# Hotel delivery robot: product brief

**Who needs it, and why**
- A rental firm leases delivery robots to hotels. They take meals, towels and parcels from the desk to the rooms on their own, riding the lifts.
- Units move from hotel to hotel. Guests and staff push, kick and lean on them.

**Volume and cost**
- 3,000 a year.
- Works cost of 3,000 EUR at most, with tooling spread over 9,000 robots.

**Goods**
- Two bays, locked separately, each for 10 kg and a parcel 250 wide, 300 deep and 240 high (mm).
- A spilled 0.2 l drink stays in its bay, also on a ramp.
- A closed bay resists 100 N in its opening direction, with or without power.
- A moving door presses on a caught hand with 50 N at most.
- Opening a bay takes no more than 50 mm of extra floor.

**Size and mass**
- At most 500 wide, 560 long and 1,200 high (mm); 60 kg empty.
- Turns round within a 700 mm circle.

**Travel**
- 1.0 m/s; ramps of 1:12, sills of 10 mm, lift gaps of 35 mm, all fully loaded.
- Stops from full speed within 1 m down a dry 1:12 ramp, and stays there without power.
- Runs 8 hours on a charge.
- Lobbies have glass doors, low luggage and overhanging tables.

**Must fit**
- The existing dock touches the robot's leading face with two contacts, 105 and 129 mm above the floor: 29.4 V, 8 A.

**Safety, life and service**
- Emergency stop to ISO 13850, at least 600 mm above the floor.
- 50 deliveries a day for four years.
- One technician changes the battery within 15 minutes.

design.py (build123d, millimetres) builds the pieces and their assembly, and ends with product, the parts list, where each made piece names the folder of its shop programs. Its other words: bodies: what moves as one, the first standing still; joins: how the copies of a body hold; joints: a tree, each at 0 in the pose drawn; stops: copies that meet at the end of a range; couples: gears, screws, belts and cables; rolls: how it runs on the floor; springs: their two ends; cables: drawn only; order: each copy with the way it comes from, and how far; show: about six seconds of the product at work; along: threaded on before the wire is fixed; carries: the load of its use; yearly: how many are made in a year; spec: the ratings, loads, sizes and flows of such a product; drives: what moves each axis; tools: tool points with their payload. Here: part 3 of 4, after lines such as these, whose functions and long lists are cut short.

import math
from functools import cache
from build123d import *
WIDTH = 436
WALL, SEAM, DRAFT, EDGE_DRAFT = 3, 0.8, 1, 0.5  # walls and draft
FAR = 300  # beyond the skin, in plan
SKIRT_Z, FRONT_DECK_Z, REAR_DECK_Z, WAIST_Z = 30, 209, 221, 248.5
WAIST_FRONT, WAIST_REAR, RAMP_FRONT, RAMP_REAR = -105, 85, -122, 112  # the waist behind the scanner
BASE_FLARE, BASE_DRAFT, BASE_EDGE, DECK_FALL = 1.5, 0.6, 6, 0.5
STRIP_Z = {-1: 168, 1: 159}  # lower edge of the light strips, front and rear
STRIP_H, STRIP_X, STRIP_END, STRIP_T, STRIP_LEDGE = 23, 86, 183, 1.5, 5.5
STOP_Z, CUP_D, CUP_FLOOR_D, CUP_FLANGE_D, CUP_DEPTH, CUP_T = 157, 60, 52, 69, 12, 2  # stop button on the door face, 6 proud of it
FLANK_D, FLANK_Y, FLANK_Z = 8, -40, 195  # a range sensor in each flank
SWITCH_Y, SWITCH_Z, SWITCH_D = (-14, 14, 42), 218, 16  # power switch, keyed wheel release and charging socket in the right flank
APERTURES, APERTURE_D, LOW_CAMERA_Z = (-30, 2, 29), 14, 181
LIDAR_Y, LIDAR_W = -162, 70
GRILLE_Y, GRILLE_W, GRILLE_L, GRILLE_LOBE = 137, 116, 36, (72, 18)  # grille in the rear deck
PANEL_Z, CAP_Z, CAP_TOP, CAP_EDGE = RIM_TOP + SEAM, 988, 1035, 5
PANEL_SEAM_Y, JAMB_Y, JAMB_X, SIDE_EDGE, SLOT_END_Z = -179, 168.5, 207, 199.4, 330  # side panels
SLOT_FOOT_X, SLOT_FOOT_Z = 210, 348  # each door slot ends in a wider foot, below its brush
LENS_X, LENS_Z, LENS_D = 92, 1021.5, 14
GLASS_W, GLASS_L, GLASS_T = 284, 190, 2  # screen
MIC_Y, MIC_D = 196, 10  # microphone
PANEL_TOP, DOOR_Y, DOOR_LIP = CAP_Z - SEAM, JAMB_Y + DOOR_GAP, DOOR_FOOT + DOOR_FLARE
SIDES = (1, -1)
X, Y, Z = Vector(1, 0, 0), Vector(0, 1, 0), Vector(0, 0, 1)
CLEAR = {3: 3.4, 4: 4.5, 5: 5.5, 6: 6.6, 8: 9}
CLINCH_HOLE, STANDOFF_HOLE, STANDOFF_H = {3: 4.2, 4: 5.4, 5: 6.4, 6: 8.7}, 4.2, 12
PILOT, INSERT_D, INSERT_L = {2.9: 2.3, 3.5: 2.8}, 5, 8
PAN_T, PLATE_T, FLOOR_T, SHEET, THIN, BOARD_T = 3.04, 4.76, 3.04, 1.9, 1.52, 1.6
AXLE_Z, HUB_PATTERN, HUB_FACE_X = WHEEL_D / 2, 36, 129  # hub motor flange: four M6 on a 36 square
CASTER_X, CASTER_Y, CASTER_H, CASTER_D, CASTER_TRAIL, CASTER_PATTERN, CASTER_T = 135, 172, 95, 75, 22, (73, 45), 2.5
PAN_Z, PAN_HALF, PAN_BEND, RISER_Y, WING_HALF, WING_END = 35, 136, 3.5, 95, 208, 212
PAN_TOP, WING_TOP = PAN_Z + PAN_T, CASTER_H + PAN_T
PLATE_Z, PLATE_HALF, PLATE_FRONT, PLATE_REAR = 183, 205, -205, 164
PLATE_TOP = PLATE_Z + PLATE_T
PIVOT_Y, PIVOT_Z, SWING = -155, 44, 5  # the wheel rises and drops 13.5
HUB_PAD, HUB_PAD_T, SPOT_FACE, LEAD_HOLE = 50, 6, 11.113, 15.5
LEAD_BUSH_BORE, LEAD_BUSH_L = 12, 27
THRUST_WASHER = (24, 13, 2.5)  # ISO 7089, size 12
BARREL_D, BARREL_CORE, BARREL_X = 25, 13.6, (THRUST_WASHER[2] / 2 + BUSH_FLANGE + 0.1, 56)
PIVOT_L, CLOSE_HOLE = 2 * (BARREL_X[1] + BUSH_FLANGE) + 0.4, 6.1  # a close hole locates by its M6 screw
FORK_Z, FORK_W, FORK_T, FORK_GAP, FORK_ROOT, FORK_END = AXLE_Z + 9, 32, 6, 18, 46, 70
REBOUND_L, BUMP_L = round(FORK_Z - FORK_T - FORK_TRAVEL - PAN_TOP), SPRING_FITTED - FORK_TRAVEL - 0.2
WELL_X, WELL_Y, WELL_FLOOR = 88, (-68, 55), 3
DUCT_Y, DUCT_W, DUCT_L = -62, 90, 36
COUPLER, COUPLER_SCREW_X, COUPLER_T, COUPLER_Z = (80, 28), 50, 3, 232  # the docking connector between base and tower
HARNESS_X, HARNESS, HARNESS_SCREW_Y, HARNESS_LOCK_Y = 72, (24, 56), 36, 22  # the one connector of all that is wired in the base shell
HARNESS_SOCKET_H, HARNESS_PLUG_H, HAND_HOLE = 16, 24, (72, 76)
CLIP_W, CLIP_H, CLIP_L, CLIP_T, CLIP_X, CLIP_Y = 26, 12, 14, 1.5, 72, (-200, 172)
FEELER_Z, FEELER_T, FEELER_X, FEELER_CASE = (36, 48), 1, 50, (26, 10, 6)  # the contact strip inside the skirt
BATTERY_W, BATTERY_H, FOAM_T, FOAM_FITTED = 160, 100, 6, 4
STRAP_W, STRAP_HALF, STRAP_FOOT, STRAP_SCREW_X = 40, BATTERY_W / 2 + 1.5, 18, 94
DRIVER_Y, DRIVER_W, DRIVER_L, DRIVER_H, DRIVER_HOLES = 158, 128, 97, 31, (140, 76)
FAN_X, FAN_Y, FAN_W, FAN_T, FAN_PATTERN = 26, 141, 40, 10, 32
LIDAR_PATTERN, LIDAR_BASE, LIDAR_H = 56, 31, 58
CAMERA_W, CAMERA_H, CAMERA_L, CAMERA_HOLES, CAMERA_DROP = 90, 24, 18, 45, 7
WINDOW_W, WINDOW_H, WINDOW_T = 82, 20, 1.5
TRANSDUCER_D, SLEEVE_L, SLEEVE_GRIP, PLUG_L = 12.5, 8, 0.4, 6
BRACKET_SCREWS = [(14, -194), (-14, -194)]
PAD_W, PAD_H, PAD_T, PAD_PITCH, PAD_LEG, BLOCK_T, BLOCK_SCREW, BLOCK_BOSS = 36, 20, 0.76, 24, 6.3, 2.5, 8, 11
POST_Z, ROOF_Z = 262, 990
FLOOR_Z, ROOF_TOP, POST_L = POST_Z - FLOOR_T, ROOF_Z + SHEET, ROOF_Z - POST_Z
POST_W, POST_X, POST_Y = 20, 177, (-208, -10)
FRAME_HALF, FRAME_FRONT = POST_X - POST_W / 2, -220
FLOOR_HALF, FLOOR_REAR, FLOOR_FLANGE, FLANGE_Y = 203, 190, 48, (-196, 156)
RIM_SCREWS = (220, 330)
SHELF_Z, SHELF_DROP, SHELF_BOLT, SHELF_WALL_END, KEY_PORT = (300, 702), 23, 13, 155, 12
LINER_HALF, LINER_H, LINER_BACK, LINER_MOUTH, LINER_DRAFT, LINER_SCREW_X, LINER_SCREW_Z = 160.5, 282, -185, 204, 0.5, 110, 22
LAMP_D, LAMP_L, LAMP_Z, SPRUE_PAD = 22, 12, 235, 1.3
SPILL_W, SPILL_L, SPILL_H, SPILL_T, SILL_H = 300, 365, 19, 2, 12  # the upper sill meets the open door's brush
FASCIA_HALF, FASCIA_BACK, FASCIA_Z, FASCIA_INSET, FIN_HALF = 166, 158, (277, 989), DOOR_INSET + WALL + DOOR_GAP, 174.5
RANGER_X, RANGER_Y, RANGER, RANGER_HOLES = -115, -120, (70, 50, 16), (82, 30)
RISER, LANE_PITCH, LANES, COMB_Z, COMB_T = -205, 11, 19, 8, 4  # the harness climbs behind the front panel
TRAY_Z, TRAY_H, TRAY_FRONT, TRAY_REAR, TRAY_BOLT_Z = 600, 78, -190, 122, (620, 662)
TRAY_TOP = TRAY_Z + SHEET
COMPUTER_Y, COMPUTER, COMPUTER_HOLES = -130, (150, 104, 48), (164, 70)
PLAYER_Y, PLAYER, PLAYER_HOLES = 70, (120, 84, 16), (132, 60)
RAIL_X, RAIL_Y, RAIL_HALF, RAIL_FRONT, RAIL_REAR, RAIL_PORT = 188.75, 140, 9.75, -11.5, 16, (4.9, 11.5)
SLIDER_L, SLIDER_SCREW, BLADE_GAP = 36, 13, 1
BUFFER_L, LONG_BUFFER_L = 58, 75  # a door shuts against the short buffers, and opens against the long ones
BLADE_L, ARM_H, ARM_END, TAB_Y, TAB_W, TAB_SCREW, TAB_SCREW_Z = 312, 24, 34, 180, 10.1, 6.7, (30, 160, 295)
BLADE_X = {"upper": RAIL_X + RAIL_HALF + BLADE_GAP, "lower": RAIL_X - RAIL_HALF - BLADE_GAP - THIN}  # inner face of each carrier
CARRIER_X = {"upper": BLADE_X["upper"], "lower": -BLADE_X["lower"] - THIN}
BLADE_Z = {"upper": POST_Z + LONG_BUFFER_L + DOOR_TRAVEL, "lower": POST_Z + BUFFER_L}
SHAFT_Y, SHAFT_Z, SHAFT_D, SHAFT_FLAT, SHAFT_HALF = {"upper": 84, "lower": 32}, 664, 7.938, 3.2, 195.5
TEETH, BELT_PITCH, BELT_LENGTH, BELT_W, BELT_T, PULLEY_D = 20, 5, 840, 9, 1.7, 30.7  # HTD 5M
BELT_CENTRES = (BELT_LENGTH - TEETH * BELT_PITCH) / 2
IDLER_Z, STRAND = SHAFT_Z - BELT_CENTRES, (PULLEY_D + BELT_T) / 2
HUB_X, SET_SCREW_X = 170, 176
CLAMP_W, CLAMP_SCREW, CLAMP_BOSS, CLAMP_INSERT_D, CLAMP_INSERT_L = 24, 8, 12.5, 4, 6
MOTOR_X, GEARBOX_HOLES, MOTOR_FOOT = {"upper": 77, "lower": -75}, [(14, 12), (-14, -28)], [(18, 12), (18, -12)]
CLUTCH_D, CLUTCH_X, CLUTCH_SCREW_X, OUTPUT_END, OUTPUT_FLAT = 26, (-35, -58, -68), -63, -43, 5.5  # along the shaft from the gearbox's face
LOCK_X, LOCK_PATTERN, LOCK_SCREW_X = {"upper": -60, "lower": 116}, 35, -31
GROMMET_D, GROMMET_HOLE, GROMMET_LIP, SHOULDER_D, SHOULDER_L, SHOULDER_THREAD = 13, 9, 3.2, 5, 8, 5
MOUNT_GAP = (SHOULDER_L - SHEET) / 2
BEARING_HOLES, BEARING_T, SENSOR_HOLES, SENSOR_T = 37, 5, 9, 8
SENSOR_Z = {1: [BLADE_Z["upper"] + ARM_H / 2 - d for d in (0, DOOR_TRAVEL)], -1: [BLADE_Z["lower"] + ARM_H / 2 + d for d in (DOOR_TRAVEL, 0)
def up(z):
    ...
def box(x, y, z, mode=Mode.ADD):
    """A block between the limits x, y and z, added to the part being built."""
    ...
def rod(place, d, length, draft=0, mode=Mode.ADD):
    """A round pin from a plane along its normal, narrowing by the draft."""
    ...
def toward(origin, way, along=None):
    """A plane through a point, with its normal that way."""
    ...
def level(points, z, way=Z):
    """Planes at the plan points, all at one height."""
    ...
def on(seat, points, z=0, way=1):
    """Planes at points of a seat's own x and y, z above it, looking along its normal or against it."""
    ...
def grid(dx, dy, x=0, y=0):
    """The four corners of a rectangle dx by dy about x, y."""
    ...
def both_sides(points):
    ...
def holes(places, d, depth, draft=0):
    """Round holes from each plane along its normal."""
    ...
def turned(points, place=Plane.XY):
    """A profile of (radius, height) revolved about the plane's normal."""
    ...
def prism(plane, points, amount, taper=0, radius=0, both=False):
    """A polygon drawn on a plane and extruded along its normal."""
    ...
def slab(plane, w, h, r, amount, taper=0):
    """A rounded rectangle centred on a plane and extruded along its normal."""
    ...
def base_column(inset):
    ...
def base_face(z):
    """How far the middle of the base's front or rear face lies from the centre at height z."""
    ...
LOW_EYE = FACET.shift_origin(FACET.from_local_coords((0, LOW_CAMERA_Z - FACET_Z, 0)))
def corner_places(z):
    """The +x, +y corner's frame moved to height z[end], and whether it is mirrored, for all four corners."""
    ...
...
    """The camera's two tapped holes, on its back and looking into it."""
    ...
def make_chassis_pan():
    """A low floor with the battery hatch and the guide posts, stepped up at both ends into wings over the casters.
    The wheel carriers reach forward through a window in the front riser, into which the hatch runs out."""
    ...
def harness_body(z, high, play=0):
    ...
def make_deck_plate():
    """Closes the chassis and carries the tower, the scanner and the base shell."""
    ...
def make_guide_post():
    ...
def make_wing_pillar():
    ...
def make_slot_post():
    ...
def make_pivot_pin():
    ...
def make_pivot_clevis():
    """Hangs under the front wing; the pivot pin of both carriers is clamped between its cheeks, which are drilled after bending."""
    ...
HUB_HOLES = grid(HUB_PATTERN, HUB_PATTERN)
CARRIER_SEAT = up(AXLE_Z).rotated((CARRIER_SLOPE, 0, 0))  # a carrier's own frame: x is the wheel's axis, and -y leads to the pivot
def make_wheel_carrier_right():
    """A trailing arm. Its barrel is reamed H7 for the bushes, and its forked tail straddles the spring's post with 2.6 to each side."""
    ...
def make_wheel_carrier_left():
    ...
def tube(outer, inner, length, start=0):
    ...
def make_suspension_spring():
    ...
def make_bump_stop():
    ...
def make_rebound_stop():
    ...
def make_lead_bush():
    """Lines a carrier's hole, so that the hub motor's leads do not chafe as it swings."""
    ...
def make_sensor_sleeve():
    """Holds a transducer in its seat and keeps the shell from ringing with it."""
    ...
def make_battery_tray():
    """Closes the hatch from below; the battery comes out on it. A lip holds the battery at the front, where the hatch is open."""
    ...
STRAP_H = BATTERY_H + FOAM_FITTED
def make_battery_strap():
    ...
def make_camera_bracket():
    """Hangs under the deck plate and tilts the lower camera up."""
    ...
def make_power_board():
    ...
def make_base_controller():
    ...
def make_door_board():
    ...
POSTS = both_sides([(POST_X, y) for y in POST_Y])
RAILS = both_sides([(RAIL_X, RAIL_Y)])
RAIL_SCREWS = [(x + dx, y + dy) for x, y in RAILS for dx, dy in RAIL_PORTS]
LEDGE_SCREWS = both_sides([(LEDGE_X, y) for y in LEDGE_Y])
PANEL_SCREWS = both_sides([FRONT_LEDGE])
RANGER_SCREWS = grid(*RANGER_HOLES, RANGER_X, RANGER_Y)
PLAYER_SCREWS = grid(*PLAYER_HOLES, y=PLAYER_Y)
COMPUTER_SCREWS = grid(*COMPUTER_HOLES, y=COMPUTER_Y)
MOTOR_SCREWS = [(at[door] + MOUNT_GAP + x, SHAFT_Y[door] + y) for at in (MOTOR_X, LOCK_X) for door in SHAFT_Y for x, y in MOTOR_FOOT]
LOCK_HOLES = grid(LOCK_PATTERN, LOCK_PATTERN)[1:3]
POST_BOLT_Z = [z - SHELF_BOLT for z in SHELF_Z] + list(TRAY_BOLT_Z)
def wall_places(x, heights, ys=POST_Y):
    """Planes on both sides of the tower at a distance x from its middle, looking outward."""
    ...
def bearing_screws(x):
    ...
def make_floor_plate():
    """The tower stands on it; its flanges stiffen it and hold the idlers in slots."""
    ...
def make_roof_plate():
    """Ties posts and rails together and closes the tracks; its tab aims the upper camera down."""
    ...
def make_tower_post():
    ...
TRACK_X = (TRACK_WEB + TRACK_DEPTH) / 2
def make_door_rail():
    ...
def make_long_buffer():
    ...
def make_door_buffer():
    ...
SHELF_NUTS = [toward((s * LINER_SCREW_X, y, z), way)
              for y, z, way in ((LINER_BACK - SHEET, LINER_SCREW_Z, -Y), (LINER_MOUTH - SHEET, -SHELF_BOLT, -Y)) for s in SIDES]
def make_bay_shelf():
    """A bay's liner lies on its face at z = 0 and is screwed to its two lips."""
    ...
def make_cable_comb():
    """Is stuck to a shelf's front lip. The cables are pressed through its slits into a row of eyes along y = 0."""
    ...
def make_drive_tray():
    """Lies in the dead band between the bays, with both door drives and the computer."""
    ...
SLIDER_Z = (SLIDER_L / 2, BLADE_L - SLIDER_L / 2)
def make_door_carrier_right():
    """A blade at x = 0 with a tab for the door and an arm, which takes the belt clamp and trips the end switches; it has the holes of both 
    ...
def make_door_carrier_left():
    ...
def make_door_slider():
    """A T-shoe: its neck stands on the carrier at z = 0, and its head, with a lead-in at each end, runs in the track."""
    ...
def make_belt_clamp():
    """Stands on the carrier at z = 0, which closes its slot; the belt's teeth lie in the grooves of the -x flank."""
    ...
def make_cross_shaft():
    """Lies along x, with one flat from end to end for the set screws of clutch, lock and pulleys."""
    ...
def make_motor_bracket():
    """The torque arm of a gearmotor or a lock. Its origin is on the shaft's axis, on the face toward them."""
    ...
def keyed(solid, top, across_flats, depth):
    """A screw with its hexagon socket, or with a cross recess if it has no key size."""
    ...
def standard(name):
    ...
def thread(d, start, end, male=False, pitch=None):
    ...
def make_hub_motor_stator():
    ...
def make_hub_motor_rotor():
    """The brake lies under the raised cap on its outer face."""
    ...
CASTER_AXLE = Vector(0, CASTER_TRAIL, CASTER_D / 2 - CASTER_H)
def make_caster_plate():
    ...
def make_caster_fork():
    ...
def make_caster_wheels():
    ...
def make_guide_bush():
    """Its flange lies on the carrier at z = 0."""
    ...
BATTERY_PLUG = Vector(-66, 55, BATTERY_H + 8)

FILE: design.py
def make_battery():
    with BuildPart() as part:
        Box(BATTERY_W, BATTERY_W, BATTERY_H, align=(Align.CENTER, Align.CENTER, Align.MIN))
        fillet(part.edges(), 4)
        add(slab(toward(BATTERY_PLUG, -Z, X), 8, 16, 2, 9))
    return part.part


def make_battery_pad():
    """Drawn at its free thickness, with its sticky face at z = 0."""
    return slab(up(-FOAM_T), BATTERY_W - 20, STRAP_W - 4, 2, FOAM_T)


def cased(size, screws, plugs, fins=0):
    """An electronic unit on a mounting plate with four holes, with its keyed plugs and the fins on its lid."""
    w, l, h = size
    with BuildPart() as part:
        add(slab(Plane.XY, screws[0] + 12, l, 3, 2))
        add(slab(Plane.XY, w, l, 3, h - fins))
        for k in range(-5, 6) if fins else ():
            box((k * w / 12 - 1, k * w / 12 + 1), (4 - l / 2, l / 2 - 4), (h - fins, h))
        for place in plugs:
            add(slab(place.offset(-fins if place.z_dir.Z else 0), 7.5, 8, 1, PLUG_L + (fins if place.z_dir.Z else 0)))
        holes(level(grid(*screws), 0), CLEAR[4], 2)
    return part.part


def row(y, z, **places):
    """Named plugs side by side on a unit's front or rear."""
    return {name: toward((x, y, z), Y * math.copysign(1, y), X) for name, x in places.items()}


DRIVER_PLUGS = {"supply": toward((42, -30, DRIVER_H), Z, X), "link": toward((-37, -30, DRIVER_H), Z, X),
                "enable": toward((54, -10, DRIVER_H), Z, X),
                "right": toward((DRIVER_W / 2, -28, 16), X), "left": toward((-DRIVER_W / 2, -28, 16), -X)}
COMPUTER_LANES = {"player": -6, "supply": -4, "base": -3, "scanner": 3, "lower_camera": 4, "upper_camera": 5, "cap_camera": 6}
COMPUTER_PLUGS = row(-COMPUTER[1] / 2, 20, **{name: lane * LANE_PITCH for name, lane in COMPUTER_LANES.items()})
PLAYER_PLUGS = {**row(-PLAYER[1] / 2, 9, supply=-45, computer=-32, antenna_1=-9, antenna_2=0, antenna_3=9, speaker=45),
                **row(PLAYER[1] / 2, 9, screen=-20, microphone=20)}
RANGER_PLUGS = {**row(-RANGER[1] / 2, 8, probe_8=-25, probe_7=-15, probe_4=-5, probe_3=5, probe_5=15, probe_6=25),
                **row(RANGER[1] / 2, 8, probe_1=5, probe_2=20, ranger=-20)}


def make_ultrasonic_controller():
    return cased(RANGER, RANGER_HOLES, RANGER_PLUGS.values())


def make_wheel_driver():
    return cased((DRIVER_W, DRIVER_L, DRIVER_H), DRIVER_HOLES, DRIVER_PLUGS.values(), 6)


def make_navigation_computer():
    return cased(COMPUTER, COMPUTER_HOLES, COMPUTER_PLUGS.values(), 14)


def make_screen_computer():
    return cased(PLAYER, PLAYER_HOLES, PLAYER_PLUGS.values())


def make_screen():
    """Cover glass with its face at z = 0, over a 10.1 inch panel."""
    with BuildPart() as part:
        add(slab(up(-GLASS_T), GLASS_W, GLASS_L, 6, GLASS_T))
        add(slab(up(-GLASS_T - 7), 230, 146, 2, 7))
    return part.part


def make_laser_scanner():
    with BuildPart() as part:
        add(slab(Plane.XY, LIDAR_W, LIDAR_W, 6, LIDAR_BASE))
        add(turned([(0, LIDAR_BASE), (34, LIDAR_BASE), (34, LIDAR_BASE + 5), (33, LIDAR_BASE + 6), (33, LIDAR_H - 6), (34, LIDAR_H - 5),
                    (34, LIDAR_H - 1), (33, LIDAR_H), (0, LIDAR_H)]))
        holes(level(grid(LIDAR_PATTERN, LIDAR_PATTERN), 0), CLEAR[3], LIDAR_BASE)
    return part.part


CAMERA_TAPS = [(s * CAMERA_HOLES / 2, -CAMERA_DROP) for s in SIDES]


def make_depth_camera():
    """Its back is at z = 0."""
    with BuildPart() as part:
        add(slab(Plane.XY, CAMERA_W, CAMERA_H, 8, CAMERA_L))
        holes(level([(x, 0) for x in APERTURES], CAMERA_L, -Z), 10, 1)
        holes(level(CAMERA_TAPS, 0), 3, 6)
    return part.part


def capsule(d, length):
    """A round sensor with its face at z = 0."""
    r = d / 2
    return turned([(0, -0.6), (r - 1.5, -0.6), (r - 0.9, 0), (r, 0), (r, 1 - length), (r - 0.8, -length), (0, -length)])


def make_ultrasonic_sensor():
    return capsule(TRANSDUCER_D, 11)


def make_flank_sensor():
    return capsule(FLANK_D - 0.1, 10)


def make_cap_camera():
    return capsule(LENS_D - 0.1, 16)


def make_microphone():
    return capsule(MIC_D - 0.1, 6)


def make_bay_lamp():
    """Its bezel lies on the liner's wall at z = 0."""
    r = LAMP_D / 2
    return turned([(0, 4), (r + 1, 3.5), (r + 7, 1.5), (r + 7, 0), (r, 0), (r, -LAMP_L), (0, -LAMP_L)])


def make_stop_button():
    """A 22 mm panel switch with its lug against turning; the panel's face is at z = 0."""
    with BuildPart() as part:
        add(turned([(0, 18), (8, 18), (9, 17.4), (10, 17.8), (13.5, 17), (15, 15), (15, 10), (8, 9), (8, 6), (13, 5), (14, 0), (11, 0), (11, -14),
                    (10, -14), (10, -38), (0, -38)]))
        box((-1.4, 1.4), (10, 12.6), (-2, 0))
    return part.part


def panel_fitting(face, length):
    """A 16 mm threaded body behind a low bezel, which lies on the panel at z = 0."""
    return turned([*face, (8, 1.5), (9.5, 0.7), (9.5, 0), (SWITCH_D / 2, 0), (SWITCH_D / 2, -14), (7, -14), (7, -length), (0, -length)])


def make_panel_switch():
    """Its button lies below the bezel, where a wall can't press it."""
    return panel_fitting([(0, 1), (6, 1), (6, 1.5)], 30)


def make_key_switch():
    """A lock barrel with its keyway, drawn without the key."""
    with BuildPart() as part:
        add(panel_fitting([(0, 1.5), (4.5, 1.5), (4.5, 0.8), (5, 0.8), (5, 1.5)], 30))
        add(slab(up(-14), 7, 1.8, 0.5, 16), mode=Mode.SUBTRACT)
    return part.part


def make_charging_socket():
    return panel_fitting([(0, 0), (1.25, 0), (1.25, -9), (2.9, -9), (2.9, 1), (3.4, 1.5)], 20)


def panel_nut(d, across_flats, high, collar=0):
    with BuildPart() as part:
        with BuildSketch():
            RegularPolygon(across_flats / 2, 6, major_radius=False)
        extrude(amount=high)
        if collar:
            rod(Plane.XY, collar, 1.5)
        holes([Plane.XY], d, high)
    return part.part


def make_panel_nut():
    return panel_nut(22, 27, 6, 34)


def make_switch_nut():
    return panel_nut(SWITCH_D, 19, 3)


def square_frame():
    add(slab(Plane.XY, FAN_W, FAN_W, 3, FAN_T))
    holes(level(grid(FAN_PATTERN, FAN_PATTERN), 0), CLEAR[3], FAN_T)


def make_fan():
    with BuildPart() as part:
        square_frame()
        holes([Plane.XY], FAN_W - 3, FAN_T)
        rod(Plane.XY, 18, 9)
        with BuildSketch():
            with PolarLocations(13.6, 7):
                Rectangle(11, 1.2, rotation=12)
        extrude(amount=8)
    return part.part


def make_speaker():
    with BuildPart() as part:
        square_frame()
        add(turned([(0, 7.5), (5, 6), (16, 9.5), (17.5, FAN_T), (0, FAN_T)]), mode=Mode.SUBTRACT)
    return part.part

HARNESS_FACE = PLATE_TOP + HARNESS_SOCKET_H


def harness_nose(play):
    """The plug's tapered nose. It lies off the middle, and so goes in one way only."""
    return slab(toward((HARNESS_X + 1.5, 0, HARNESS_FACE), -Z, X), HARNESS[0] - 7 + play, 2 * HARNESS_LOCK_Y - 8 + play, 3, 10 + play, 3)


def make_shell_socket():
    with BuildPart() as part:
        add(harness_body(PLATE_Z, HARNESS_FACE - PLATE_Z))
        add(slab(toward((HARNESS_X, 0, PLATE_TOP), Z, X), HARNESS[0] + 6, 2 * HARNESS_SCREW_Y + 14, 6, COUPLER_T))
        add(harness_nose(0.4), mode=Mode.SUBTRACT)
        holes(level(HARNESS_SCREWS, PLATE_TOP), CLEAR[4], COUPLER_T)
        holes(level(HARNESS_LOCKS, HARNESS_FACE, -Z), 3, 9)
    return part.part


def make_shell_plug():
    with BuildPart() as part:
        add(harness_body(HARNESS_FACE, HARNESS_PLUG_H))
        add(harness_nose(0))
        holes(level(HARNESS_LOCKS, HARNESS_FACE), CLEAR[3], HARNESS_PLUG_H)
    return part.part


def make_cable_clip():
    """Its sticky back is at z = 0; the leads go in through its slit and run along y."""
    with BuildPart() as part:
        with BuildSketch(Plane.XZ):
            with Locations((0, CLIP_H / 2)):
                RectangleRounded(CLIP_W, CLIP_H, CLIP_T)
                RectangleRounded(CLIP_W - 2 * CLIP_T, CLIP_H - 2 * CLIP_T, 1, mode=Mode.SUBTRACT)
            with Locations((CLIP_W / 2, CLIP_H / 2)):
                Rectangle(3 * CLIP_T, 1, mode=Mode.SUBTRACT)
        extrude(amount=CLIP_L / 2, both=True)
    return part.part


FEELER_CASE_Y = base_face(FEELER_Z[0]) - WALL - FEELER_CASE[2]


def make_contact_strip():
    """Piezo film as it lies all round inside the skirt, with its amplifier. It feels the skirt give wherever a foot or a leg meets it."""
    with BuildPart() as part:
        box((-FAR, FAR), (-FAR, FAR), FEELER_Z)
        add(base_column(WALL + FEELER_T), mode=Mode.SUBTRACT)
        add(slab(toward((FEELER_X, FEELER_CASE_Y, sum(FEELER_Z) / 2), Y, X), *FEELER_CASE[:2], 2, FEELER_CASE[2]))
        add(base_column(WALL), mode=Mode.INTERSECT)
    return part.part


def coupler_half(z0, z1, flange_z):
    """The body of a docking connector between two heights, with its flange."""
    add(slab(toward((0, DUCT_Y, z0), Z, X), *COUPLER, 6, z1 - z0))
    add(slab(toward((0, DUCT_Y, flange_z), Z, X), 2 * COUPLER_SCREW_X + 14, COUPLER[1] + 6, 6, COUPLER_T))
    holes(level(COUPLER_SCREWS, flange_z), CLEAR[4], COUPLER_T)


def coupler_nose(play):
    """The tapered nose by which the floating insert finds its socket."""
    return slab(toward((0, DUCT_Y, COUPLER_Z + 1), -Z, X), COUPLER[0] - 4 + play, COUPLER[1] - 4 + play, 5, 13 + play, 10)


def make_waist_socket():
    with BuildPart() as part:
        coupler_half(PLATE_Z, COUPLER_Z, PLATE_TOP)
        add(coupler_nose(0.8), mode=Mode.SUBTRACT)
    return part.part


def make_waist_plug():
    with BuildPart() as part:
        coupler_half(COUPLER_Z + 1, POST_Z + COUPLER_T, POST_Z)
        add(coupler_nose(0))
    return part.part


def make_sill_brush():
    """A pile strip as it lies under the upper door's closing edge. With the door open it closes the slot in front of the sill."""
    with BuildPart() as part:
        add(Pos(0, 0, -1.5) * closing_edge(2 * LINER_HALF))
        add(closing_edge(WIDTH), mode=Mode.SUBTRACT)
        add(band(2 * WALL, FASCIA_INSET - 0.5), mode=Mode.INTERSECT)
    return part.part


def make_brush_strip():
    """Its back is stuck on at y = 0, and its bristles point to -x. It is the same from both ends."""
    return prism(up((SLOT_FOOT_Z - PANEL_TOP) / 2 + 2), [(0, 0), (3.6, 0), (3.6, -3), (0, -3), (0, -2.2), (-5.5, -2.6), (-5.5, -0.4), (0, -0.8)],
                 PANEL_TOP - SLOT_FOOT_Z - 4)


def make_antenna():
    return slab(Plane.XY, 16, 70, 2, 1)


def make_light_tape_right():
    """Flexible LED tape in a clear sleeve, as it lies with its lit face on the back of a light strip."""
    return strip_band(STRIP_T, WALL, -STRIP_LEDGE - 1.5)


def make_light_tape_left():
    return mirrored(make_light_tape_right())


def output_hub(play):
    """The gearmotor's hollow output along x, with a flat on the end that drives the clutch."""
    with BuildPart() as part:
        rod(Plane.YZ.offset(OUTPUT_END), 14 + play, 1.5 - OUTPUT_END)
        box((OUTPUT_END, CLUTCH_X[0]), (-8, 8), (OUTPUT_FLAT + play / 2, 8), Mode.SUBTRACT)
    return part.part


MOTOR_PLUG = Vector(-16, -96, -23)


def make_door_gearmotor():
    """The output's axis is x, and the face with the tapped holes is at x = 0."""
    with BuildPart() as part:
        add(slab(toward((0, 0, -12), -X, Y), 40, 64, 5, 32))
        add(turned([(0, 0), (15.5, 0), (15.5, 60), (14, 62), (14, 76), (0, 76)], toward((MOTOR_PLUG.X, -20, MOTOR_PLUG.Z), -Y)))
        holes([toward((0, 0, 0), -X)], 14.1, 32)
        holes([toward((0, y, z), -X) for y, z in GEARBOX_HOLES], 4, 8)
    return part.part


def make_gearmotor_output():
    """The cross shaft turns freely in its bushed bore."""
    with BuildPart() as part:
        add(output_hub(0))
        holes([Plane.YZ.offset(OUTPUT_END)], 8, 50)
        chamfer(part.faces().sort_by(Axis.X)[-1].inner_wires()[0].edges(), 1)
    return part.part


def make_clutch_housing():
    """Sits on the gearmotor's output, and drives the hub through its sprung friction plates."""
    start, end, _ = CLUTCH_X
    with BuildPart() as part:
        add(turned([(4.5, start), (CLUTCH_D / 2, start), (CLUTCH_D / 2, end), (6, end), (6, end + 12), (4.5, end + 12)], Plane.YZ))
        add(output_hub(0.04), mode=Mode.SUBTRACT)
    return part.part


def shaft_hub(profile, screw_x):
    """A hub on the cross shaft, tapped for a set screw on the flat."""
    with BuildPart() as part:
        add(turned(profile, Plane.YZ))
        holes([toward((screw_x, 0, 0), Z)], 4, 11)
    return part.part


def make_clutch_hub():
    _, start, end = CLUTCH_X
    return shaft_hub([(4, start + 12), (6, start + 12), (6, start), (10, start), (10, end), (4, end)], CLUTCH_SCREW_X)


LOCK_R, LOCK_L = 21, 22


def make_lock_magnet():
    """Lies along x like the gearmotor, with its flange's face at x = 0."""
    with BuildPart() as part:
        add(slab(toward((0, 0, 0), -X, Y), LOCK_PATTERN + 10, LOCK_PATTERN + 10, 5, 5))
        rod(toward((0, 0, 0), -X), 2 * LOCK_R, LOCK_L)
        holes([toward((0, 0, 0), -X)], 14, LOCK_L)
        holes([toward((0, y, z), -X) for y, z in LOCK_HOLES], 4, 5)
    return part.part


def make_lock_armature():
    """Its sleeve runs in the magnet's bearing."""
    face = -LOCK_L - 0.2
    sleeve = [(4, 0), (5, 1), (6.95, 1), (6.95, face)]
    return shaft_hub([*sleeve, (LOCK_R, face), (LOCK_R, face - 4), (10, face - 4), (10, face - 13), (4, face - 13)], LOCK_SCREW_X)


def make_mount_grommet():
    """Sits in the bracket, whose faces are at z = 0 and one sheet above. Drawn at its free length, 0.3 more than the screw's shoulder."""
    bore, neck, lip, top = SHOULDER_D / 2, GROMMET_HOLE / 2, GROMMET_D / 2, SHEET + GROMMET_LIP
    return turned([(bore, -GROMMET_LIP), (neck, -GROMMET_LIP), (lip, -1), (lip, 0), (neck, 0), (neck, SHEET), (lip, SHEET), (lip, SHEET + 1),
                   (neck, top), (bore, top)])


def make_mount_screw():
    """A shoulder screw; its shoulder seats at z = 0."""
    r, top = SHOULDER_D / 2, SHOULDER_L + 4
    return keyed(turned([(0, -SHOULDER_THREAD), (1.5, -SHOULDER_THREAD), (2, 0.5 - SHOULDER_THREAD), (2, 0), (r, 0), (r, SHOULDER_L), (5, SHOULDER_L),
                         (5, top - 0.4), (4.6, top), (0, top)]), top, 3, 2.5)


def make_bearing_flange():
    with BuildPart() as part:
        add(prism(Plane.XY, [(-24, 4.5), (-24, -4.5), (0, -14), (24, -4.5), (24, 4.5), (0, 14)], BEARING_T, radius=3))
        rod(Plane.XY, 26, 11)
        holes([Plane.XY], 12.1, 11)
        holes(level(both_sides([(BEARING_HOLES / 2, 0)]), 0), 5, BEARING_T)
    return part.part


def make_bearing_ring():
    out = FRAME_HALF - SHEET - HUB_X
    return turned([(4, out), (6, out), (6, 11.1), (7.5, 11.1), (7.5, 16), (4, 16)])


def toothed_wheel(bore):
    """An HTD 5M pulley between two flanges, centred on z = 0."""
    half = BELT_W / 2 + 1
    with BuildPart() as part:
        with BuildSketch():
            Circle(PULLEY_D / 2)
            with PolarLocations(PULLEY_D / 2 - 0.6, TEETH):
                Circle(1.55, mode=Mode.SUBTRACT)
        extrude(amount=half, both=True)
        for s in SIDES:
            rod(toward((0, 0, s * half), s * Z), 36, 1.25)
        holes([up(-10)], bore, 20)
    return part.part


def make_drive_pulley():
    """Its hub points to -z, and its set screw stands along +x."""
    with BuildPart() as part:
        add(toothed_wheel(8))
        add(tube(20, 8, RAIL_X - HUB_X - BELT_W / 2 - 2, HUB_X - RAIL_X))
        holes([toward((0, 0, SET_SCREW_X - RAIL_X), X)], 4, 11)
    return part.part


def make_idler_pulley():
    return toothed_wheel(10.1)


IDLER_FOOT = FLOOR_HALF - RAIL_X


def make_idler_axle():
    return turned([(0, -8.2), (7, -8.2), (7, -6.85), (5, -6.85), (5, 6.85), (7, 6.85), (7, IDLER_FOOT), (2.5, IDLER_FOOT), (2.5, IDLER_FOOT - 10),
                   (0, IDLER_FOOT - 10)])


def make_door_belt():
    """Its back alone: the teeth lie in the pulleys' grooves"""
    with BuildPart() as part:
        with BuildSketch(Plane.YZ):
            SlotCenterToCenter(BELT_CENTRES, PULLEY_D + 2 * BELT_T, rotation=90)
            SlotCenterToCenter(BELT_CENTRES, PULLEY_D, rotation=90, mode=Mode.SUBTRACT)
        extrude(amount=BELT_W / 2, both=True)
    return part.part


def make_end_switch():
    with BuildPart() as part:
        add(slab(Plane.XY, 18, 22, 2, SENSOR_T))
        holes(level([(s * SENSOR_HOLES / 2, 0) for s in SIDES], 0), CLEAR[3], SENSOR_T)
    return part.part


# ---------------------------------------------------------------- where the copies stand
DOORS = ("upper", "lower")
HUBS = [toward((s * HUB_FACE_X, 0, AXLE_Z), s * X, CARRIER_SEAT.y_dir) for s in SIDES]
DRIVER_AT, COMPUTER_AT, PLAYER_AT = Pos(0, DRIVER_Y, WING_TOP), Pos(0, COMPUTER_Y, TRAY_TOP), Pos(0, PLAYER_Y, ROOF_TOP)
RANGER_AT = Pos(RANGER_X, RANGER_Y, POST_Z)
EYES = [LOW_EYE, BROW]


def blade_face(door, s, y, z, far=False):
    """A plane on a carrier, looking away from it: on the side of the rail, or on the far side."""
    outer = (door == "lower") != far
    return toward((s * (BLADE_X[door] + THIN * outer), y, BLADE_Z[door] + z), X * (s if outer else -s), Z)


def clamp_holes(door, far=False):
    """Where the screws of a door's belt clamps pass its carriers. All go in from the robot's sides."""
    return [blade_face(door, s, SHAFT_Y[door] + STRAND + t * CLAMP_SCREW, ARM_H / 2, far) for s in SIDES for t in SIDES]


def on_shafts(at, x=0, z=0):
    """An upright frame on each cross shaft, x along it from the place at[door] and z above it."""
    return [toward((at[door] + x, SHAFT_Y[door], SHAFT_Z + z), Z, X) for door in DOORS]


def mounts(x):
    """The tapped holes of both gearmotors and then of both locks, x in front of their faces."""
    return [toward((at[door] + x, SHAFT_Y[door] + y, SHAFT_Z + z), X)
            for at, pattern in ((MOTOR_X, GEARBOX_HOLES), (LOCK_X, LOCK_HOLES)) for door in DOORS for y, z in pattern]


def on_pivot(x, way):
    """A plane on the pivot's axis, looking that way along x."""
    return toward((x, PIVOT_Y, PIVOT_Z), way * X)


def at_axles(x, z, way=1):
    """One plane for each belt: the upper door's right and left, then the lower door's."""
    return [toward((s * x, SHAFT_Y[door], z), X * s * way, Z) for door in DOORS for s in SIDES]


def under_deck(x, y):
    """A plane on the underside of the base shell's front or rear deck."""
    fall = DECK_FALL / (FAR + RAMP_FRONT) if y < 0 else 0
    return toward((x, y, (FRONT_DECK_Z if y < 0 else REAR_DECK_Z) + fall * (y - RAMP_FRONT) - WALL), (0, fall, -1), X)


def frame_bolts(x, way):
    """The bolts of the lower shelf, the upper shelf and the tray."""
    return [toward(p.origin, p.z_dir * way) for z in POST_BOLT_Z for p in wall_places(x, [z])]


# The right rail's switches sense the upper door's arm, and the left rail's the lower door's, without touching.
SENSORS = [toward((s * RAIL_X, RAIL_Y + RAIL_FRONT, z), -Y, X) for s in SIDES for z in SENSOR_Z[s]]
PLACES = {
    "Caster plate": level(CASTERS, CASTER_H),
    "Caster fork": level(CASTERS, CASTER_H),
    "Caster wheels": [toward(Vector(x, y, CASTER_H) + CASTER_AXLE, X) for x, y in CASTERS],
    "Guide post": level(GUIDES, PAN_TOP),
    "Wing pillar": level(PILLARS, WING_TOP),
    "Slot post": level(SLOT_POSTS, PLATE_TOP),
    "Rebound stop": level(GUIDES, PAN_TOP),
    "Bump stop": level(GUIDES, PLATE_Z - BUMP_L),
    "Suspension spring": level(GUIDES, FORK_Z),
    "Guide bush": [on_pivot(s * x, -s * way) for s in SIDES for x, way in zip(BARREL_X, SIDES)],
    "Hub motor stator": HUBS,
    "Hub motor rotor": HUBS,
    "Button cup": STOP_SEATS,
    "Stop button": [p.offset(-CUP_DEPTH) for p in STOP_SEATS],
    "Stop button nut": [p.offset(-CUP_DEPTH - CUP_T).reverse() for p in STOP_SEATS],
    "Power switch": SWITCH_SEATS[:1],
    "Release switch": SWITCH_SEATS[1:2],
    "Charging socket": SWITCH_SEATS[2:],
    "Switch nut": [p.offset(-WALL).reverse() for p in SWITCH_SEATS],
    "Depth camera": [camera_back(eye) for eye in EYES],
    "Camera window": [eye.offset(-WALL - WINDOW_T) for eye in EYES],
    "Charging pad": on(CONTACT_SEAT, [(0, s * PAD_PITCH / 2) for s in SIDES], BLOCK_T),
    "Ultrasonic sensor": REAR_SONARS + rim_sonars(),
    "Lead bush": [hub.offset(-LEAD_BUSH_L - 0.5) for hub in HUBS],
    "Sensor sleeve": [p.offset(-SLEEVE_L) for p in REAR_SONARS + rim_sonars()],
    "Flank sensor": FLANK_SENSORS,
    "Cable clip": [under_deck(s * CLIP_X, y) for y in CLIP_Y for s in SIDES],
    "Brush strip": [toward((s * JAMB_X, JAMB_Y - 2.42, (SLOT_FOOT_Z + PANEL_TOP) / 2), s * Z, s * X) for s in SIDES],
    "Light strip right": [Plane(p) for p, other_hand in corner_places(STRIP_Z) if not other_hand],
    "Light strip left": [Plane(p) for p, other_hand in corner_places(STRIP_Z) if other_hand],
    "Light tape right": [Plane(p) for p, other_hand in corner_places(STRIP_Z) if not other_hand],
    "Light tape left": [Plane(p) for p, other_hand in corner_places(STRIP_Z) if other_hand],
    "Tower post": level(POSTS, POST_Z),
    "Door rail": level(RAILS, POST_Z),
    # The upper door runs in the outer tracks, and the lower door in the inner ones.
    "Door buffer": [toward((s * (RAIL_X + t * TRACK_X), RAIL_Y, z), Z, X) for t, z in ((-1, POST_Z), (1, ROOF_Z - BUFFER_L)) for s in SIDES],
    "Long buffer": [toward((s * (RAIL_X + t * TRACK_X), RAIL_Y, z), Z, X) for t, z in ((1, POST_Z), (-1, ROOF_Z - LONG_BUFFER_L)) for s in SIDES],
    "End switch": SENSORS,
    "Bay shelf": [up(z) for z in SHELF_Z],
    "Bay liner": [up(z) for z in SHELF_Z],
    "Bay lamp": in_bays([toward((0, LINER_BACK + WALL, LAMP_Z), Y)]),
    "Lamp nut": in_bays([toward((0, LINER_BACK, LAMP_Z), -Y)]),
    "Spill tray": [toward((0, LINER_MOUTH - SPILL_L / 2, z + WALL), Z, X) for z in SHELF_Z],
    "Cable comb": [toward((0, RISER, z + COMB_Z), Z, X) for z in SHELF_Z],
    "Door carrier right": [toward((CARRIER_X[door], 0, BLADE_Z[door]), Z, X) for door in DOORS],
    "Door carrier left": [toward((-CARRIER_X[door], 0, BLADE_Z[door]), Z, X) for door in DOORS],
    "Door slider": [blade_face(door, s, RAIL_Y, z) for door in DOORS for s in SIDES for z in SLIDER_Z],
    "Belt clamp": [toward((p := blade_face(door, s, SHAFT_Y[door] + STRAND, ARM_H / 2)).origin, p.z_dir, Y) for door in DOORS for s in SIDES],
    "Cross shaft": [toward((0, SHAFT_Y[door], SHAFT_Z), Z, X) for door in DOORS],
    "Motor bracket": on_shafts(MOTOR_X, MOUNT_GAP) + on_shafts(LOCK_X, MOUNT_GAP),
    "Mount grommet": mounts(MOUNT_GAP),
    "Mount screw": mounts(0),
    **dict.fromkeys(("Door gearmotor", "Gearmotor output", "Clutch housing", "Clutch hub"), on_shafts(MOTOR_X)),
    **dict.fromkeys(("Lock magnet", "Lock armature"), on_shafts(LOCK_X)),
    **dict.fromkeys(("Bearing flange", "Bearing ring"), [toward(p.origin, p.z_dir, Y) for p in at_axles(FRAME_HALF - SHEET, SHAFT_Z, -1)]),
    "Drive pulley": at_axles(RAIL_X, SHAFT_Z),
    **dict.fromkeys(("Idler pulley", "Idler axle"), at_axles(RAIL_X, IDLER_Z)),
    "Door belt": [toward(p.origin, Z, X) for p in at_axles(RAIL_X, SHAFT_Z - BELT_CENTRES / 2)],
    "Antenna": level([(x, -180) for x in (-130, -85, 140)], CAP_TOP - WALL, -Z),
}
# Each fastener's standard, and its places: the normal of a place is the way that it is put in from.
# Every machine screw and set screw is bought with a locking patch on its thread.
FASTENERS = {
    "Pan nut": ("CLINCH M5", level(CASTER_SCREWS, WING_TOP) + level(HATCH_SCREWS, PAN_TOP)),
    "Caster screw": ("ISO7380 M5x8", level(CASTER_SCREWS, CASTER_H - CASTER_T, -Z)),
    "Hatch screw": ("ISO7380 M5x8", level(HATCH_SCREWS, PAN_Z - SHEET, -Z)),
    "Pan screw": ("ISO7380 M6x12", level(GUIDES, PAN_Z, -Z) + level(PILLARS, CASTER_H, -Z)),
    "Deck screw": ("ISO7380 M6x16", level(GUIDES + PILLARS, PLATE_TOP)),
    "Hub screw": ("ISO4762 M6x16", [p for hub in HUBS for p in on(hub, HUB_HOLES, -HUB_PAD_T, -1)]),
    "Pivot washer": ("ISO7089 M12", [on_pivot(-THRUST_WASHER[2] / 2, 1)]),
    "Pivot screw": ("ISO7380 M6x12", [on_pivot(s * (PIVOT_L / 2 + PAN_T), s) for s in SIDES]),
    "Clevis nut": ("CLINCH M6", level(CLEVIS_SCREWS, CASTER_H - PAN_T, -Z)),
    "Clevis screw": ("ISO7380 M6x12", level(CLEVIS_SCREWS, WING_TOP)),
    "Coupler screw": ("ISO7380 M4x8", level(COUPLER_SCREWS, PLATE_TOP + COUPLER_T) + level(COUPLER_SCREWS, POST_Z + COUPLER_T)),
    "Socket screw": ("ISO7380 M4x8", level(HARNESS_SCREWS, PLATE_TOP + COUPLER_T)),
    "Plug screw": ("ISO4762 M3x30", level(HARNESS_LOCKS, HARNESS_FACE + HARNESS_PLUG_H)),
    "Ranger screw": ("ISO7380 M4x6", level(RANGER_SCREWS, POST_Z + 2)),
    "Strap nut": ("CLINCH M4", level(STRAP_SCREWS, PAN_Z - SHEET, -Z)),
    "Strap screw": ("ISO7380 M4x6", level(STRAP_SCREWS, PAN_Z + THIN)),
    "Driver nut": ("CLINCH M4", level(DRIVER_SCREWS, CASTER_H, -Z)),
    "Driver screw": ("ISO7380 M4x8", level(DRIVER_SCREWS, WING_TOP + 2)),
    "Board standoff": (f"STANDOFF M3x{STANDOFF_H}", [p for name in BOARDS for p in standoffs(name)]),
    "Board screw": ("ISO7380 M3x6", [p.offset(STANDOFF_H + BOARD_T) for name in BOARDS for p in standoffs(name)]),
    "Slot post screw": ("ISO4762 M8x16", level(SLOT_POSTS, PLATE_Z, -Z) + level(SLOT_POSTS, POST_Z)),
    "Bracket screw": ("ISO7380 M4x6", level(BRACKET_SCREWS, PLATE_Z - THIN, -Z)),
    "Camera screw": ("ISO7380 M3x6", [p.offset(-t).reverse() for eye, t in zip(EYES, (THIN, SHEET)) for p in camera_holes(eye)]),
    "Fan screw": ("ISO7380 M3x16", level(FAN_SCREWS, PLATE_Z - FAN_T, -Z)),
    "Scanner screw": ("ISO4762 M3x35", level(LIDAR_SCREWS, PLATE_TOP + LIDAR_BASE)),
    "Shell screw": ("ISO7380 M4x8", level(WELLS, PLATE_TOP + WELL_FLOOR)),
    "Contact screw": ("TAPPING 2.9x9.5", on(CONTACT_SEAT, [(s * BLOCK_SCREW, 0) for s in SIDES], -BLOCK_BOSS - THIN, -1)),
    "Post screw": ("ISO7380 M5x12", level(POSTS, FLOOR_Z, -Z) + level(POSTS, ROOF_TOP)),
    "Rail screw": ("ISO7380 M4x10", level(RAIL_SCREWS, FLOOR_Z, -Z) + level(RAIL_SCREWS, ROOF_TOP)),
    "Rim screw": ("TAPPING 3.5x9.5", level(grid(*RIM_SCREWS), POST_Z)),
    "Panel screw": ("ISO7380 M4x8", level(PANEL_SCREWS, ROOF_TOP + WALL)),
    "Idler washer": ("ISO7089 M5", at_axles(FLOOR_HALF + FLOOR_T, IDLER_Z)),
    "Idler screw": ("ISO7380 M5x12", at_axles(FLOOR_HALF + FLOOR_T + 1, IDLER_Z)),
    "Switch screw": ("ISO7380 M3x12", [p for seat in SENSORS for p in on(seat, [(s * SENSOR_HOLES / 2, 0) for s in SIDES], SENSOR_T)]),
    "Frame nut": ("CLINCH M5", frame_bolts(FRAME_HALF - SHEET, -1)),
    "Frame bolt": ("ISO7380 M5x25", frame_bolts(FRAME_HALF + POST_W, 1)),
    "Shelf nut": ("CLINCH M4", in_bays(SHELF_NUTS)),
    "Liner screw": ("ISO7380 M4x8", in_bays(LINER_SCREWS)),
    "Sill screw": ("ISO7380 M4x10", in_bays([p.offset(WALL) for p in FLANGE_SCREWS])),
    "Tray nut": ("CLINCH M4", level(MOTOR_SCREWS + COMPUTER_SCREWS, TRAY_Z, -Z) + bearing_screws(FRAME_HALF)),
    "Tray screw": ("ISO7380 M4x8", level(MOTOR_SCREWS, TRAY_TOP + SHEET) + level(COMPUTER_SCREWS, TRAY_TOP + 2)),
    "Bearing screw": ("ISO7380 M4x10", [p.reverse() for p in bearing_screws(FRAME_HALF - SHEET - BEARING_T)]),
    "Set screw": ("ISO4026 M4x6", [toward(p.origin, Z) for p in at_axles(SET_SCREW_X, SHAFT_Z + SHAFT_FLAT + 6)]
                  + on_shafts(MOTOR_X, CLUTCH_SCREW_X, SHAFT_FLAT + 6) + on_shafts(LOCK_X, LOCK_SCREW_X, SHAFT_FLAT + 6)),
    "Slider screw": ("TAPPING 2.9x9.5",
                     [blade_face(door, s, RAIL_Y, z + t * SLIDER_SCREW, True) for door in DOORS for s in SIDES for z in SLIDER_Z for t in SIDES]),
    "Clamp screw": ("ISO7380 M3x16", [p.offset(CLAMP_BOSS) for p in clamp_holes("lower")]),
    "Clamp nut": ("CLINCH M3", clamp_holes("lower", True)),
    "Arm screw": ("ISO7380 M3x6", clamp_holes("upper", True)),
    "Clamp insert": (f"INSERT M3x{CLAMP_INSERT_L}", [p.reverse() for p in clamp_holes("upper")]),
    "Door screw": ("TAPPING 2.9x9.5", [p.offset(-THIN).reverse() for door in DOORS for p in door_bosses(door)]),
    "Roof nut": ("CLINCH M4", level(LEDGE_SCREWS + PANEL_SCREWS + PLAYER_SCREWS, ROOF_Z, -Z)),
    "Side panel screw": ("ISO7380 M4x8", level(LEDGE_SCREWS, ROOF_TOP + WALL)),
    "Cap insert": (f"INSERT M4x{INSERT_L}", level(CAP_SCREWS, ROOF_TOP, -Z)),
    "Cap screw": ("ISO7380 M4x10", level(CAP_SCREWS, ROOF_Z, -Z)),
    "Roof screw": ("ISO7380 M4x8", level(PLAYER_SCREWS, ROOF_TOP + 2)),
}
PLACES.update({name: places for name, (_, places) in FASTENERS.items()})


def placed(name, piece=None):
    """All copies of a piece, or of a fastener."""
    piece = piece or standard(FASTENERS[name][0])
    return [p.location * piece for p in PLACES[name]]


def board_place(name):
    return BOARDS[name][1].offset(STANDOFF_H).location


if __name__ == "__main__":
    assembly = Compound(children=[
        make_chassis_pan(),  # Chassis pan-1
        make_deck_plate(),  # Deck plate-1
        make_pivot_clevis(),  # Pivot clevis-1
        on_pivot(-PIVOT_L / 2, 1).location * make_pivot_pin(),  # Pivot pin-1
        CARRIER_SEAT.location * make_wheel_carrier_right(),  # Wheel carrier right-1
        CARRIER_SEAT.location * make_wheel_carrier_left(),  # Wheel carrier left-1
        Pos(0, 0, PAN_Z) * make_battery_tray(),  # Battery tray-1
        Pos(0, 0, PAN_Z) * make_battery(),  # Battery-1
        Pos(0, 0, PAN_Z) * make_battery_strap(),  # Battery strap-1
        Pos(0, 0, PAN_Z + STRAP_H) * make_battery_pad(),  # Battery pad-1
        make_shell_socket(),  # Shell socket-1
        make_shell_plug(),  # Shell plug-1
        make_contact_strip(),  # Contact strip-1
        make_waist_socket(),  # Waist socket-1
        make_waist_plug(),  # Waist plug-1
        RANGER_AT * make_ultrasonic_controller(),  # Ultrasonic controller-1
        DRIVER_AT * make_wheel_driver(),  # Wheel driver-1
        board_place("power") * make_power_board(),  # Power board-1
        board_place("control") * make_base_controller(),  # Base controller-1
        make_camera_bracket(),  # Camera bracket-1
        Pos(-FAN_X, FAN_Y, PLATE_Z - FAN_T) * make_fan(),  # Fan-1
        Pos(FAN_X, FAN_Y, PLATE_Z - FAN_T) * make_speaker(),  # Speaker-1

        Pos(0, LIDAR_Y, PLATE_TOP) * make_laser_scanner(),  # Laser scanner-1
        make_base_shell(),  # Base shell-1
        *placed("Button cup", make_button_cup()),  # Button cup
        *placed("Stop button", make_stop_button()),  # Stop button
        *placed("Stop button nut", make_panel_nut()),  # Stop button nut
        Pos(0, GRILLE_Y, REAR_DECK_Z - STRIP_T) * make_deck_grille(),  # Deck grille-1
        CONTACT_SEAT.location * make_contact_block(),  # Contact block-1
        CONTACT_SEAT.offset(-BLOCK_BOSS).reverse().location * make_contact_bar(),  # Contact bar-1
        make_tower_rim(),  # Tower rim-1
        make_floor_plate(),  # Floor plate-1
        make_drive_tray(),  # Drive tray-1
        make_roof_plate(),  # Roof plate-1
        COMPUTER_AT * make_navigation_computer(),  # Navigation computer-1
        board_place("door") * make_door_board(),  # Door board-1
        PLAYER_AT * make_screen_computer(),  # Screen computer-1
        make_front_panel(),  # Front panel-1
        make_side_panel_right(),  # Side panel right-1
        make_side_panel_left(),  # Side panel left-1
        make_bay_fascia(),  # Bay fascia-1
        make_sill_brush(),  # Sill brush-1
        make_upper_door(),  # Upper door-1
        make_lower_door(),  # Lower door-1
        make_top_cap(),  # Top cap-1
        SCREEN.location * make_screen(),  # Screen-1
        LENS_SEAT.location * make_cap_camera(),  # Cap camera-1
        MIC_SEAT.location * make_microphone(),  # Microphone-1
        *placed("Caster plate", make_caster_plate()),  # Caster plate
        *placed("Caster fork", make_caster_fork()),  # Caster fork
        *placed("Caster wheels", make_caster_wheels()),  # Caster wheels
        *placed("Guide post", make_guide_post()),  # Guide post
        *placed("Wing pillar", make_wing_pillar()),  # Wing pillar
        *placed("Slot post", make_slot_post()),  # Slot post
        *placed("Rebound stop", make_rebound_stop()),  # Rebound stop
        *placed("Bump stop", make_bump_stop()),  # Bump stop
        *placed("Suspension spring", make_suspension_spring()),  # Suspension spring
        *placed("Guide bush", make_guide_bush()),  # Guide bush
        *placed("Lead bush", make_lead_bush()),  # Lead bush
        *placed("Hub motor stator", make_hub_motor_stator()),  # Hub motor stator
        *placed("Hub motor rotor", make_hub_motor_rotor()),  # Hub motor rotor
        *placed("Power switch", make_panel_switch()),  # Power switch
        *placed("Release switch", make_key_switch()),  # Release switch
        *placed("Charging socket", make_charging_socket()),  # Charging socket
        *placed("Switch nut", make_switch_nut()),  # Switch nut
        *placed("Depth camera", make_depth_camera()),  # Depth camera
        *placed("Camera window", make_camera_window()),  # Camera window
        *placed("Charging pad", make_charging_pad()),  # Charging pad
        *placed("Ultrasonic sensor", make_ultrasonic_sensor()),  # Ultrasonic sensor
        *placed("Sensor sleeve", make_sensor_sleeve()),  # Sensor sleeve
        *placed("Brush strip", make_brush_strip()),  # Brush strip
        *placed("Cable clip", make_cable_clip()),  # Cable clip
        *placed("Flank sensor", make_flank_sensor()),  # Flank sensor
        *placed("Light strip right", make_light_strip_right()),  # Light strip right
        *placed("Light strip left", make_light_strip_left()),  # Light strip left
        *placed("Light tape right", make_light_tape_right()),  # Light tape right
        *placed("Light tape left", make_light_tape_left()),  # Light tape left
        *placed("Tower post", make_tower_post()),  # Tower post
        *placed("Door rail", make_door_rail()),  # Door rail
        *placed("Door buffer", make_door_buffer()),  # Door buffer
        *placed("Long buffer", make_long_buffer()),  # Long buffer
        *placed("End switch", make_end_switch()),  # End switch
        *placed("Bay shelf", make_bay_shelf()),  # Bay shelf
        *placed("Bay liner", make_bay_liner()),  # Bay liner
        *placed("Bay lamp", make_bay_lamp()),  # Bay lamp
        *placed("Lamp nut", make_panel_nut()),  # Lamp nut
        *placed("Spill tray", make_spill_tray()),  # Spill tray
        *placed("Cable comb", make_cable_comb()),  # Cable comb
        *placed("Door carrier right", make_door_carrier_right()),  # Door carrier right
        *placed("Door carrier left", make_door_carrier_left()),  # Door carrier left
        *placed("Door slider", make_door_slider()),  # Door slider
        *placed("Belt clamp", make_belt_clamp()),  # Belt clamp
        *placed("Cross shaft", make_cross_shaft()),  # Cross shaft
        *placed("Motor bracket", make_motor_bracket()),  # Motor bracket
        *placed("Mount grommet", make_mount_grommet()),  # Mount grommet
        *placed("Mount screw", make_mount_screw()),  # Mount screw
        *placed("Door gearmotor", make_door_gearmotor()),  # Door gearmotor
        *placed("Gearmotor output", make_gearmotor_output()),  # Gearmotor output
        *placed("Clutch housing", make_clutch_housing()),  # Clutch housing
        *placed("Clutch hub", make_clutch_hub()),  # Clutch hub
        *placed("Lock magnet", make_lock_magnet()),  # Lock magnet
        *placed("Lock armature", make_lock_armature()),  # Lock armature
        *placed("Bearing flange", make_bearing_flange()),  # Bearing flange
        *placed("Bearing ring", make_bearing_ring()),  # Bearing ring
        *placed("Drive pulley", make_drive_pulley()),  # Drive pulley
        *placed("Idler pulley", make_idler_pulley()),  # Idler pulley
        *placed("Idler axle", make_idler_axle()),  # Idler axle
        *placed("Door belt", make_door_belt()),  # Door belt
        *placed("Antenna", make_antenna()),  # Antenna
        *placed("Pan nut"),  # Pan nut
        *placed("Caster screw"),  # Caster screw
        *placed("Hatch screw"),  # Hatch screw
        *placed("Pan screw"),  # Pan screw
        *placed("Deck screw"),  # Deck screw
        *placed("Hub screw"),  # Hub screw
        *placed("Pivot washer"),  # Pivot washer
        *placed("Pivot screw"),  # Pivot screw
        *placed("Clevis nut"),  # Clevis nut
        *placed("Clevis screw"),  # Clevis screw
        *placed("Coupler screw"),  # Coupler screw
        *placed("Socket screw"),  # Socket screw
        *placed("Plug screw"),  # Plug screw
        *placed("Ranger screw"),  # Ranger screw
        *placed("Strap nut"),  # Strap nut
        *placed("Strap screw"),  # Strap screw
        *placed("Driver nut"),  # Driver nut
        *placed("Driver screw"),  # Driver screw
        *placed("Board standoff"),  # Board standoff
        *placed("Board screw"),  # Board screw
        *placed("Slot post screw"),  # Slot post screw
        *placed("Bracket screw"),  # Bracket screw
        *placed("Camera screw"),  # Camera screw
        *placed("Fan screw"),  # Fan screw
        *placed("Scanner screw"),  # Scanner screw
        *placed("Shell screw"),  # Shell screw
        *placed("Contact screw"),  # Contact screw
        *placed("Post screw"),  # Post screw
        *placed("Rail screw"),  # Rail screw
        *placed("Rim screw"),  # Rim screw
        *placed("Panel screw"),  # Panel screw
        *placed("Idler washer"),  # Idler washer
        *placed("Idler screw"),  # Idler screw
        *placed("Switch screw"),  # Switch screw
        *placed("Frame nut"),  # Frame nut
        *placed("Frame bolt"),  # Frame bolt
        *placed("Shelf nut"),  # Shelf nut
        *placed("Liner screw"),  # Liner screw
        *placed("Sill screw"),  # Sill screw
        *placed("Tray nut"),  # Tray nut
        *placed("Tray screw"),  # Tray screw
        *placed("Bearing screw"),  # Bearing screw
        *placed("Set screw"),  # Set screw
        *placed("Slider screw"),  # Slider screw
        *placed("Clamp screw"),  # Clamp screw
        *placed("Clamp nut"),  # Clamp nut
        *placed("Arm screw"),  # Arm screw
        *placed("Clamp insert"),  # Clamp insert
        *placed("Door screw"),  # Door screw
        *placed("Roof nut"),  # Roof nut
        *placed("Side panel screw"),  # Side panel screw
        *placed("Cap insert"),  # Cap insert
        *placed("Cap screw"),  # Cap screw
        *placed("Roof screw"),  # Roof screw
    ])


# ---------------------------------------------------------------- the product
def copies(name, first=1, last=None):
    """The names of a piece's copies from first to last."""
    return [f"{name}-{k}" for k in range(first, (last or len(PLACES[name])) + 1)]


def share(name, k, parts):
    """The k-th of equal shares of a piece's copies, counted from 0."""
    n = len(PLACES[name]) // parts
    return copies(name, k * n + 1, (k + 1) * n)


def of_board(name, board):
    """The copies of a standoff or screw that belong to one board."""
    owners = [b for b in BOARDS for _ in board_holes(b)]
    return [copy for copy, owner in zip(copies(name), owners) if owner == board]


def place_of(copy):
    name, number = copy.rsplit("-", 1)
    return PLACES[name][int(number) - 1]


def xyz(v):
    return [round(c, 4) for c in v]


def put(names, way=Z, travel=40):
    return {"put": [names] if isinstance(names, str) else names, "from": xyz(way), "travel": travel}


def fit(names, travel=40, way=1):
    """Steps that put copies in along the normals of their places, those of one direction together."""
    steps = {}
    for name in names:
        steps.setdefault(tuple(xyz(place_of(name).z_dir * way)), []).append(name)
    return [put(group, direction, travel) for direction, group in steps.items()]


def first(*names):
    return {"put": list(names)}


def group(name, *steps):
    return {"group": name, "steps": list(steps)}


def made(material, finish, *names):
    return {name: {"folder": name.lower().replace(" ", "_"), "material": material, "finish": finish} for name in names}


def bought(what, finish, grams, material="ABS", **more):
    return {"bought": what, "finish": finish, "grams": grams, "material": material, **more}


WHITE, BLACK = "#f3f1f0 paint", "black plastic"
HUB_MOTOR = ("6.5 inch brushless hub motor 24 V 150 W, 6 N m at 6 A and 12 N m at 12 A, with spring-applied brake 24 V 6 W 4 N m, "
             "ball bearings, Hall sensors and 4096-count encoder")
CASTER = "twin-wheel swivel castor 75 mm, polyurethane, ball race, 50 kg"
GEARMOTOR = "worm gear motor 24 V 15 W 50:1 75 rpm, self-locking, 8 mm hollow output, with Hall encoder"
CLUTCH = "friction slip clutch 26 mm, 8 mm bore, preset to 0.45 N m"
LOCK = "spring-applied tooth brake 2 N m, holds without power, released by 24 V 5 W, on its own ball bearing, 8 mm bore"
BEARING = "flanged ball bearing unit KFL08, 8 mm bore, with set screws"
IDLER = "idler pulley HTD 5M 20 teeth on ball bearings, with tapped axle"
TAPE = "COB LED tape 12 V 1.5 W in a clear sleeve"
switch_thread = lambda d: [thread(d, (0, 0, 0), (0, 0, -14), True, 1)]
nut_thread = lambda d, high: [thread(d, (0, 0, 0), (0, 0, high), pitch=1)]
hub_thread = lambda x: [thread(4, (x, 0, 10), (x, 0, 4))]
PANEL_NUT = bought("flanged panel nut M22x1", BLACK, 2, "PA6", threads=nut_thread(22, 6))
pieces = {
    **made("PC-ABS", WHITE, "Base shell"),
    **made("ABS", WHITE, "Button cup", "Tower rim", "Front panel", "Side panel right", "Side panel left", "Upper door", "Lower door", "Top cap"),
    **made("ABS", "#e8eaec plastic", "Bay liner", "Bay fascia"),
    **made("ABS", "grey plastic", "Spill tray"),
    **made("ABS", BLACK, "Deck grille"),
    **made("PC", "#cfd6dc plastic", "Light strip right", "Light strip left"),
    **made("acrylic", "#08080a plastic", "Camera window"),  # black, and clear to infrared
    **made("PA6-GF30", "#ece9e4 plastic", "Contact block"),
    **made("brass C260", "gold", "Charging pad"),
    **made("mild steel S235", "dark grey paint", "Chassis pan"),
    **made("mild steel S235", "zinc steel", "Floor plate", "Pivot clevis"),
    **made("steel DC01", "zinc steel", "Battery tray", "Battery strap", "Camera bracket", "Contact bar", "Motor bracket",
           "Door carrier right", "Door carrier left"),
    **made("aluminium 5052-H32", "aluminium", "Deck plate", "Roof plate", "Bay shelf", "Drive tray"),
    **made("aluminium 6063-T6", "aluminium", "Tower post"),
    **made("aluminium A380", "aluminium", "Wheel carrier right", "Wheel carrier left"),
    **made("aluminium 6063-T6", "black anodised aluminium", "Door rail"),
    **made("aluminium 6061-T6", "aluminium", "Wing pillar"),
    **made("hardened shaft steel", "steel", "Guide post", "Pivot pin"),
    **made("free-cutting steel 11SMnPb30", "zinc steel", "Slot post", "Cross shaft"),
    **made("spring steel", "blackened steel", "Suspension spring"),
    **made("rubber EPDM", "black rubber", "Bump stop", "Rebound stop", "Door buffer", "Long buffer", "Sensor sleeve"),
    **made("TPU", BLACK, "Cable comb"),
    **made("acetal (POM)", BLACK, "Door slider", "Belt clamp"),
    **made("FR4", "green plastic", "Power board", "Base controller", "Door board"),
    "Hub motor stator": bought(HUB_MOTOR, "aluminium", 1700, "steel", threads=[thread(6, (x, y, 0), (x, y, 13)) for x, y in HUB_HOLES]),
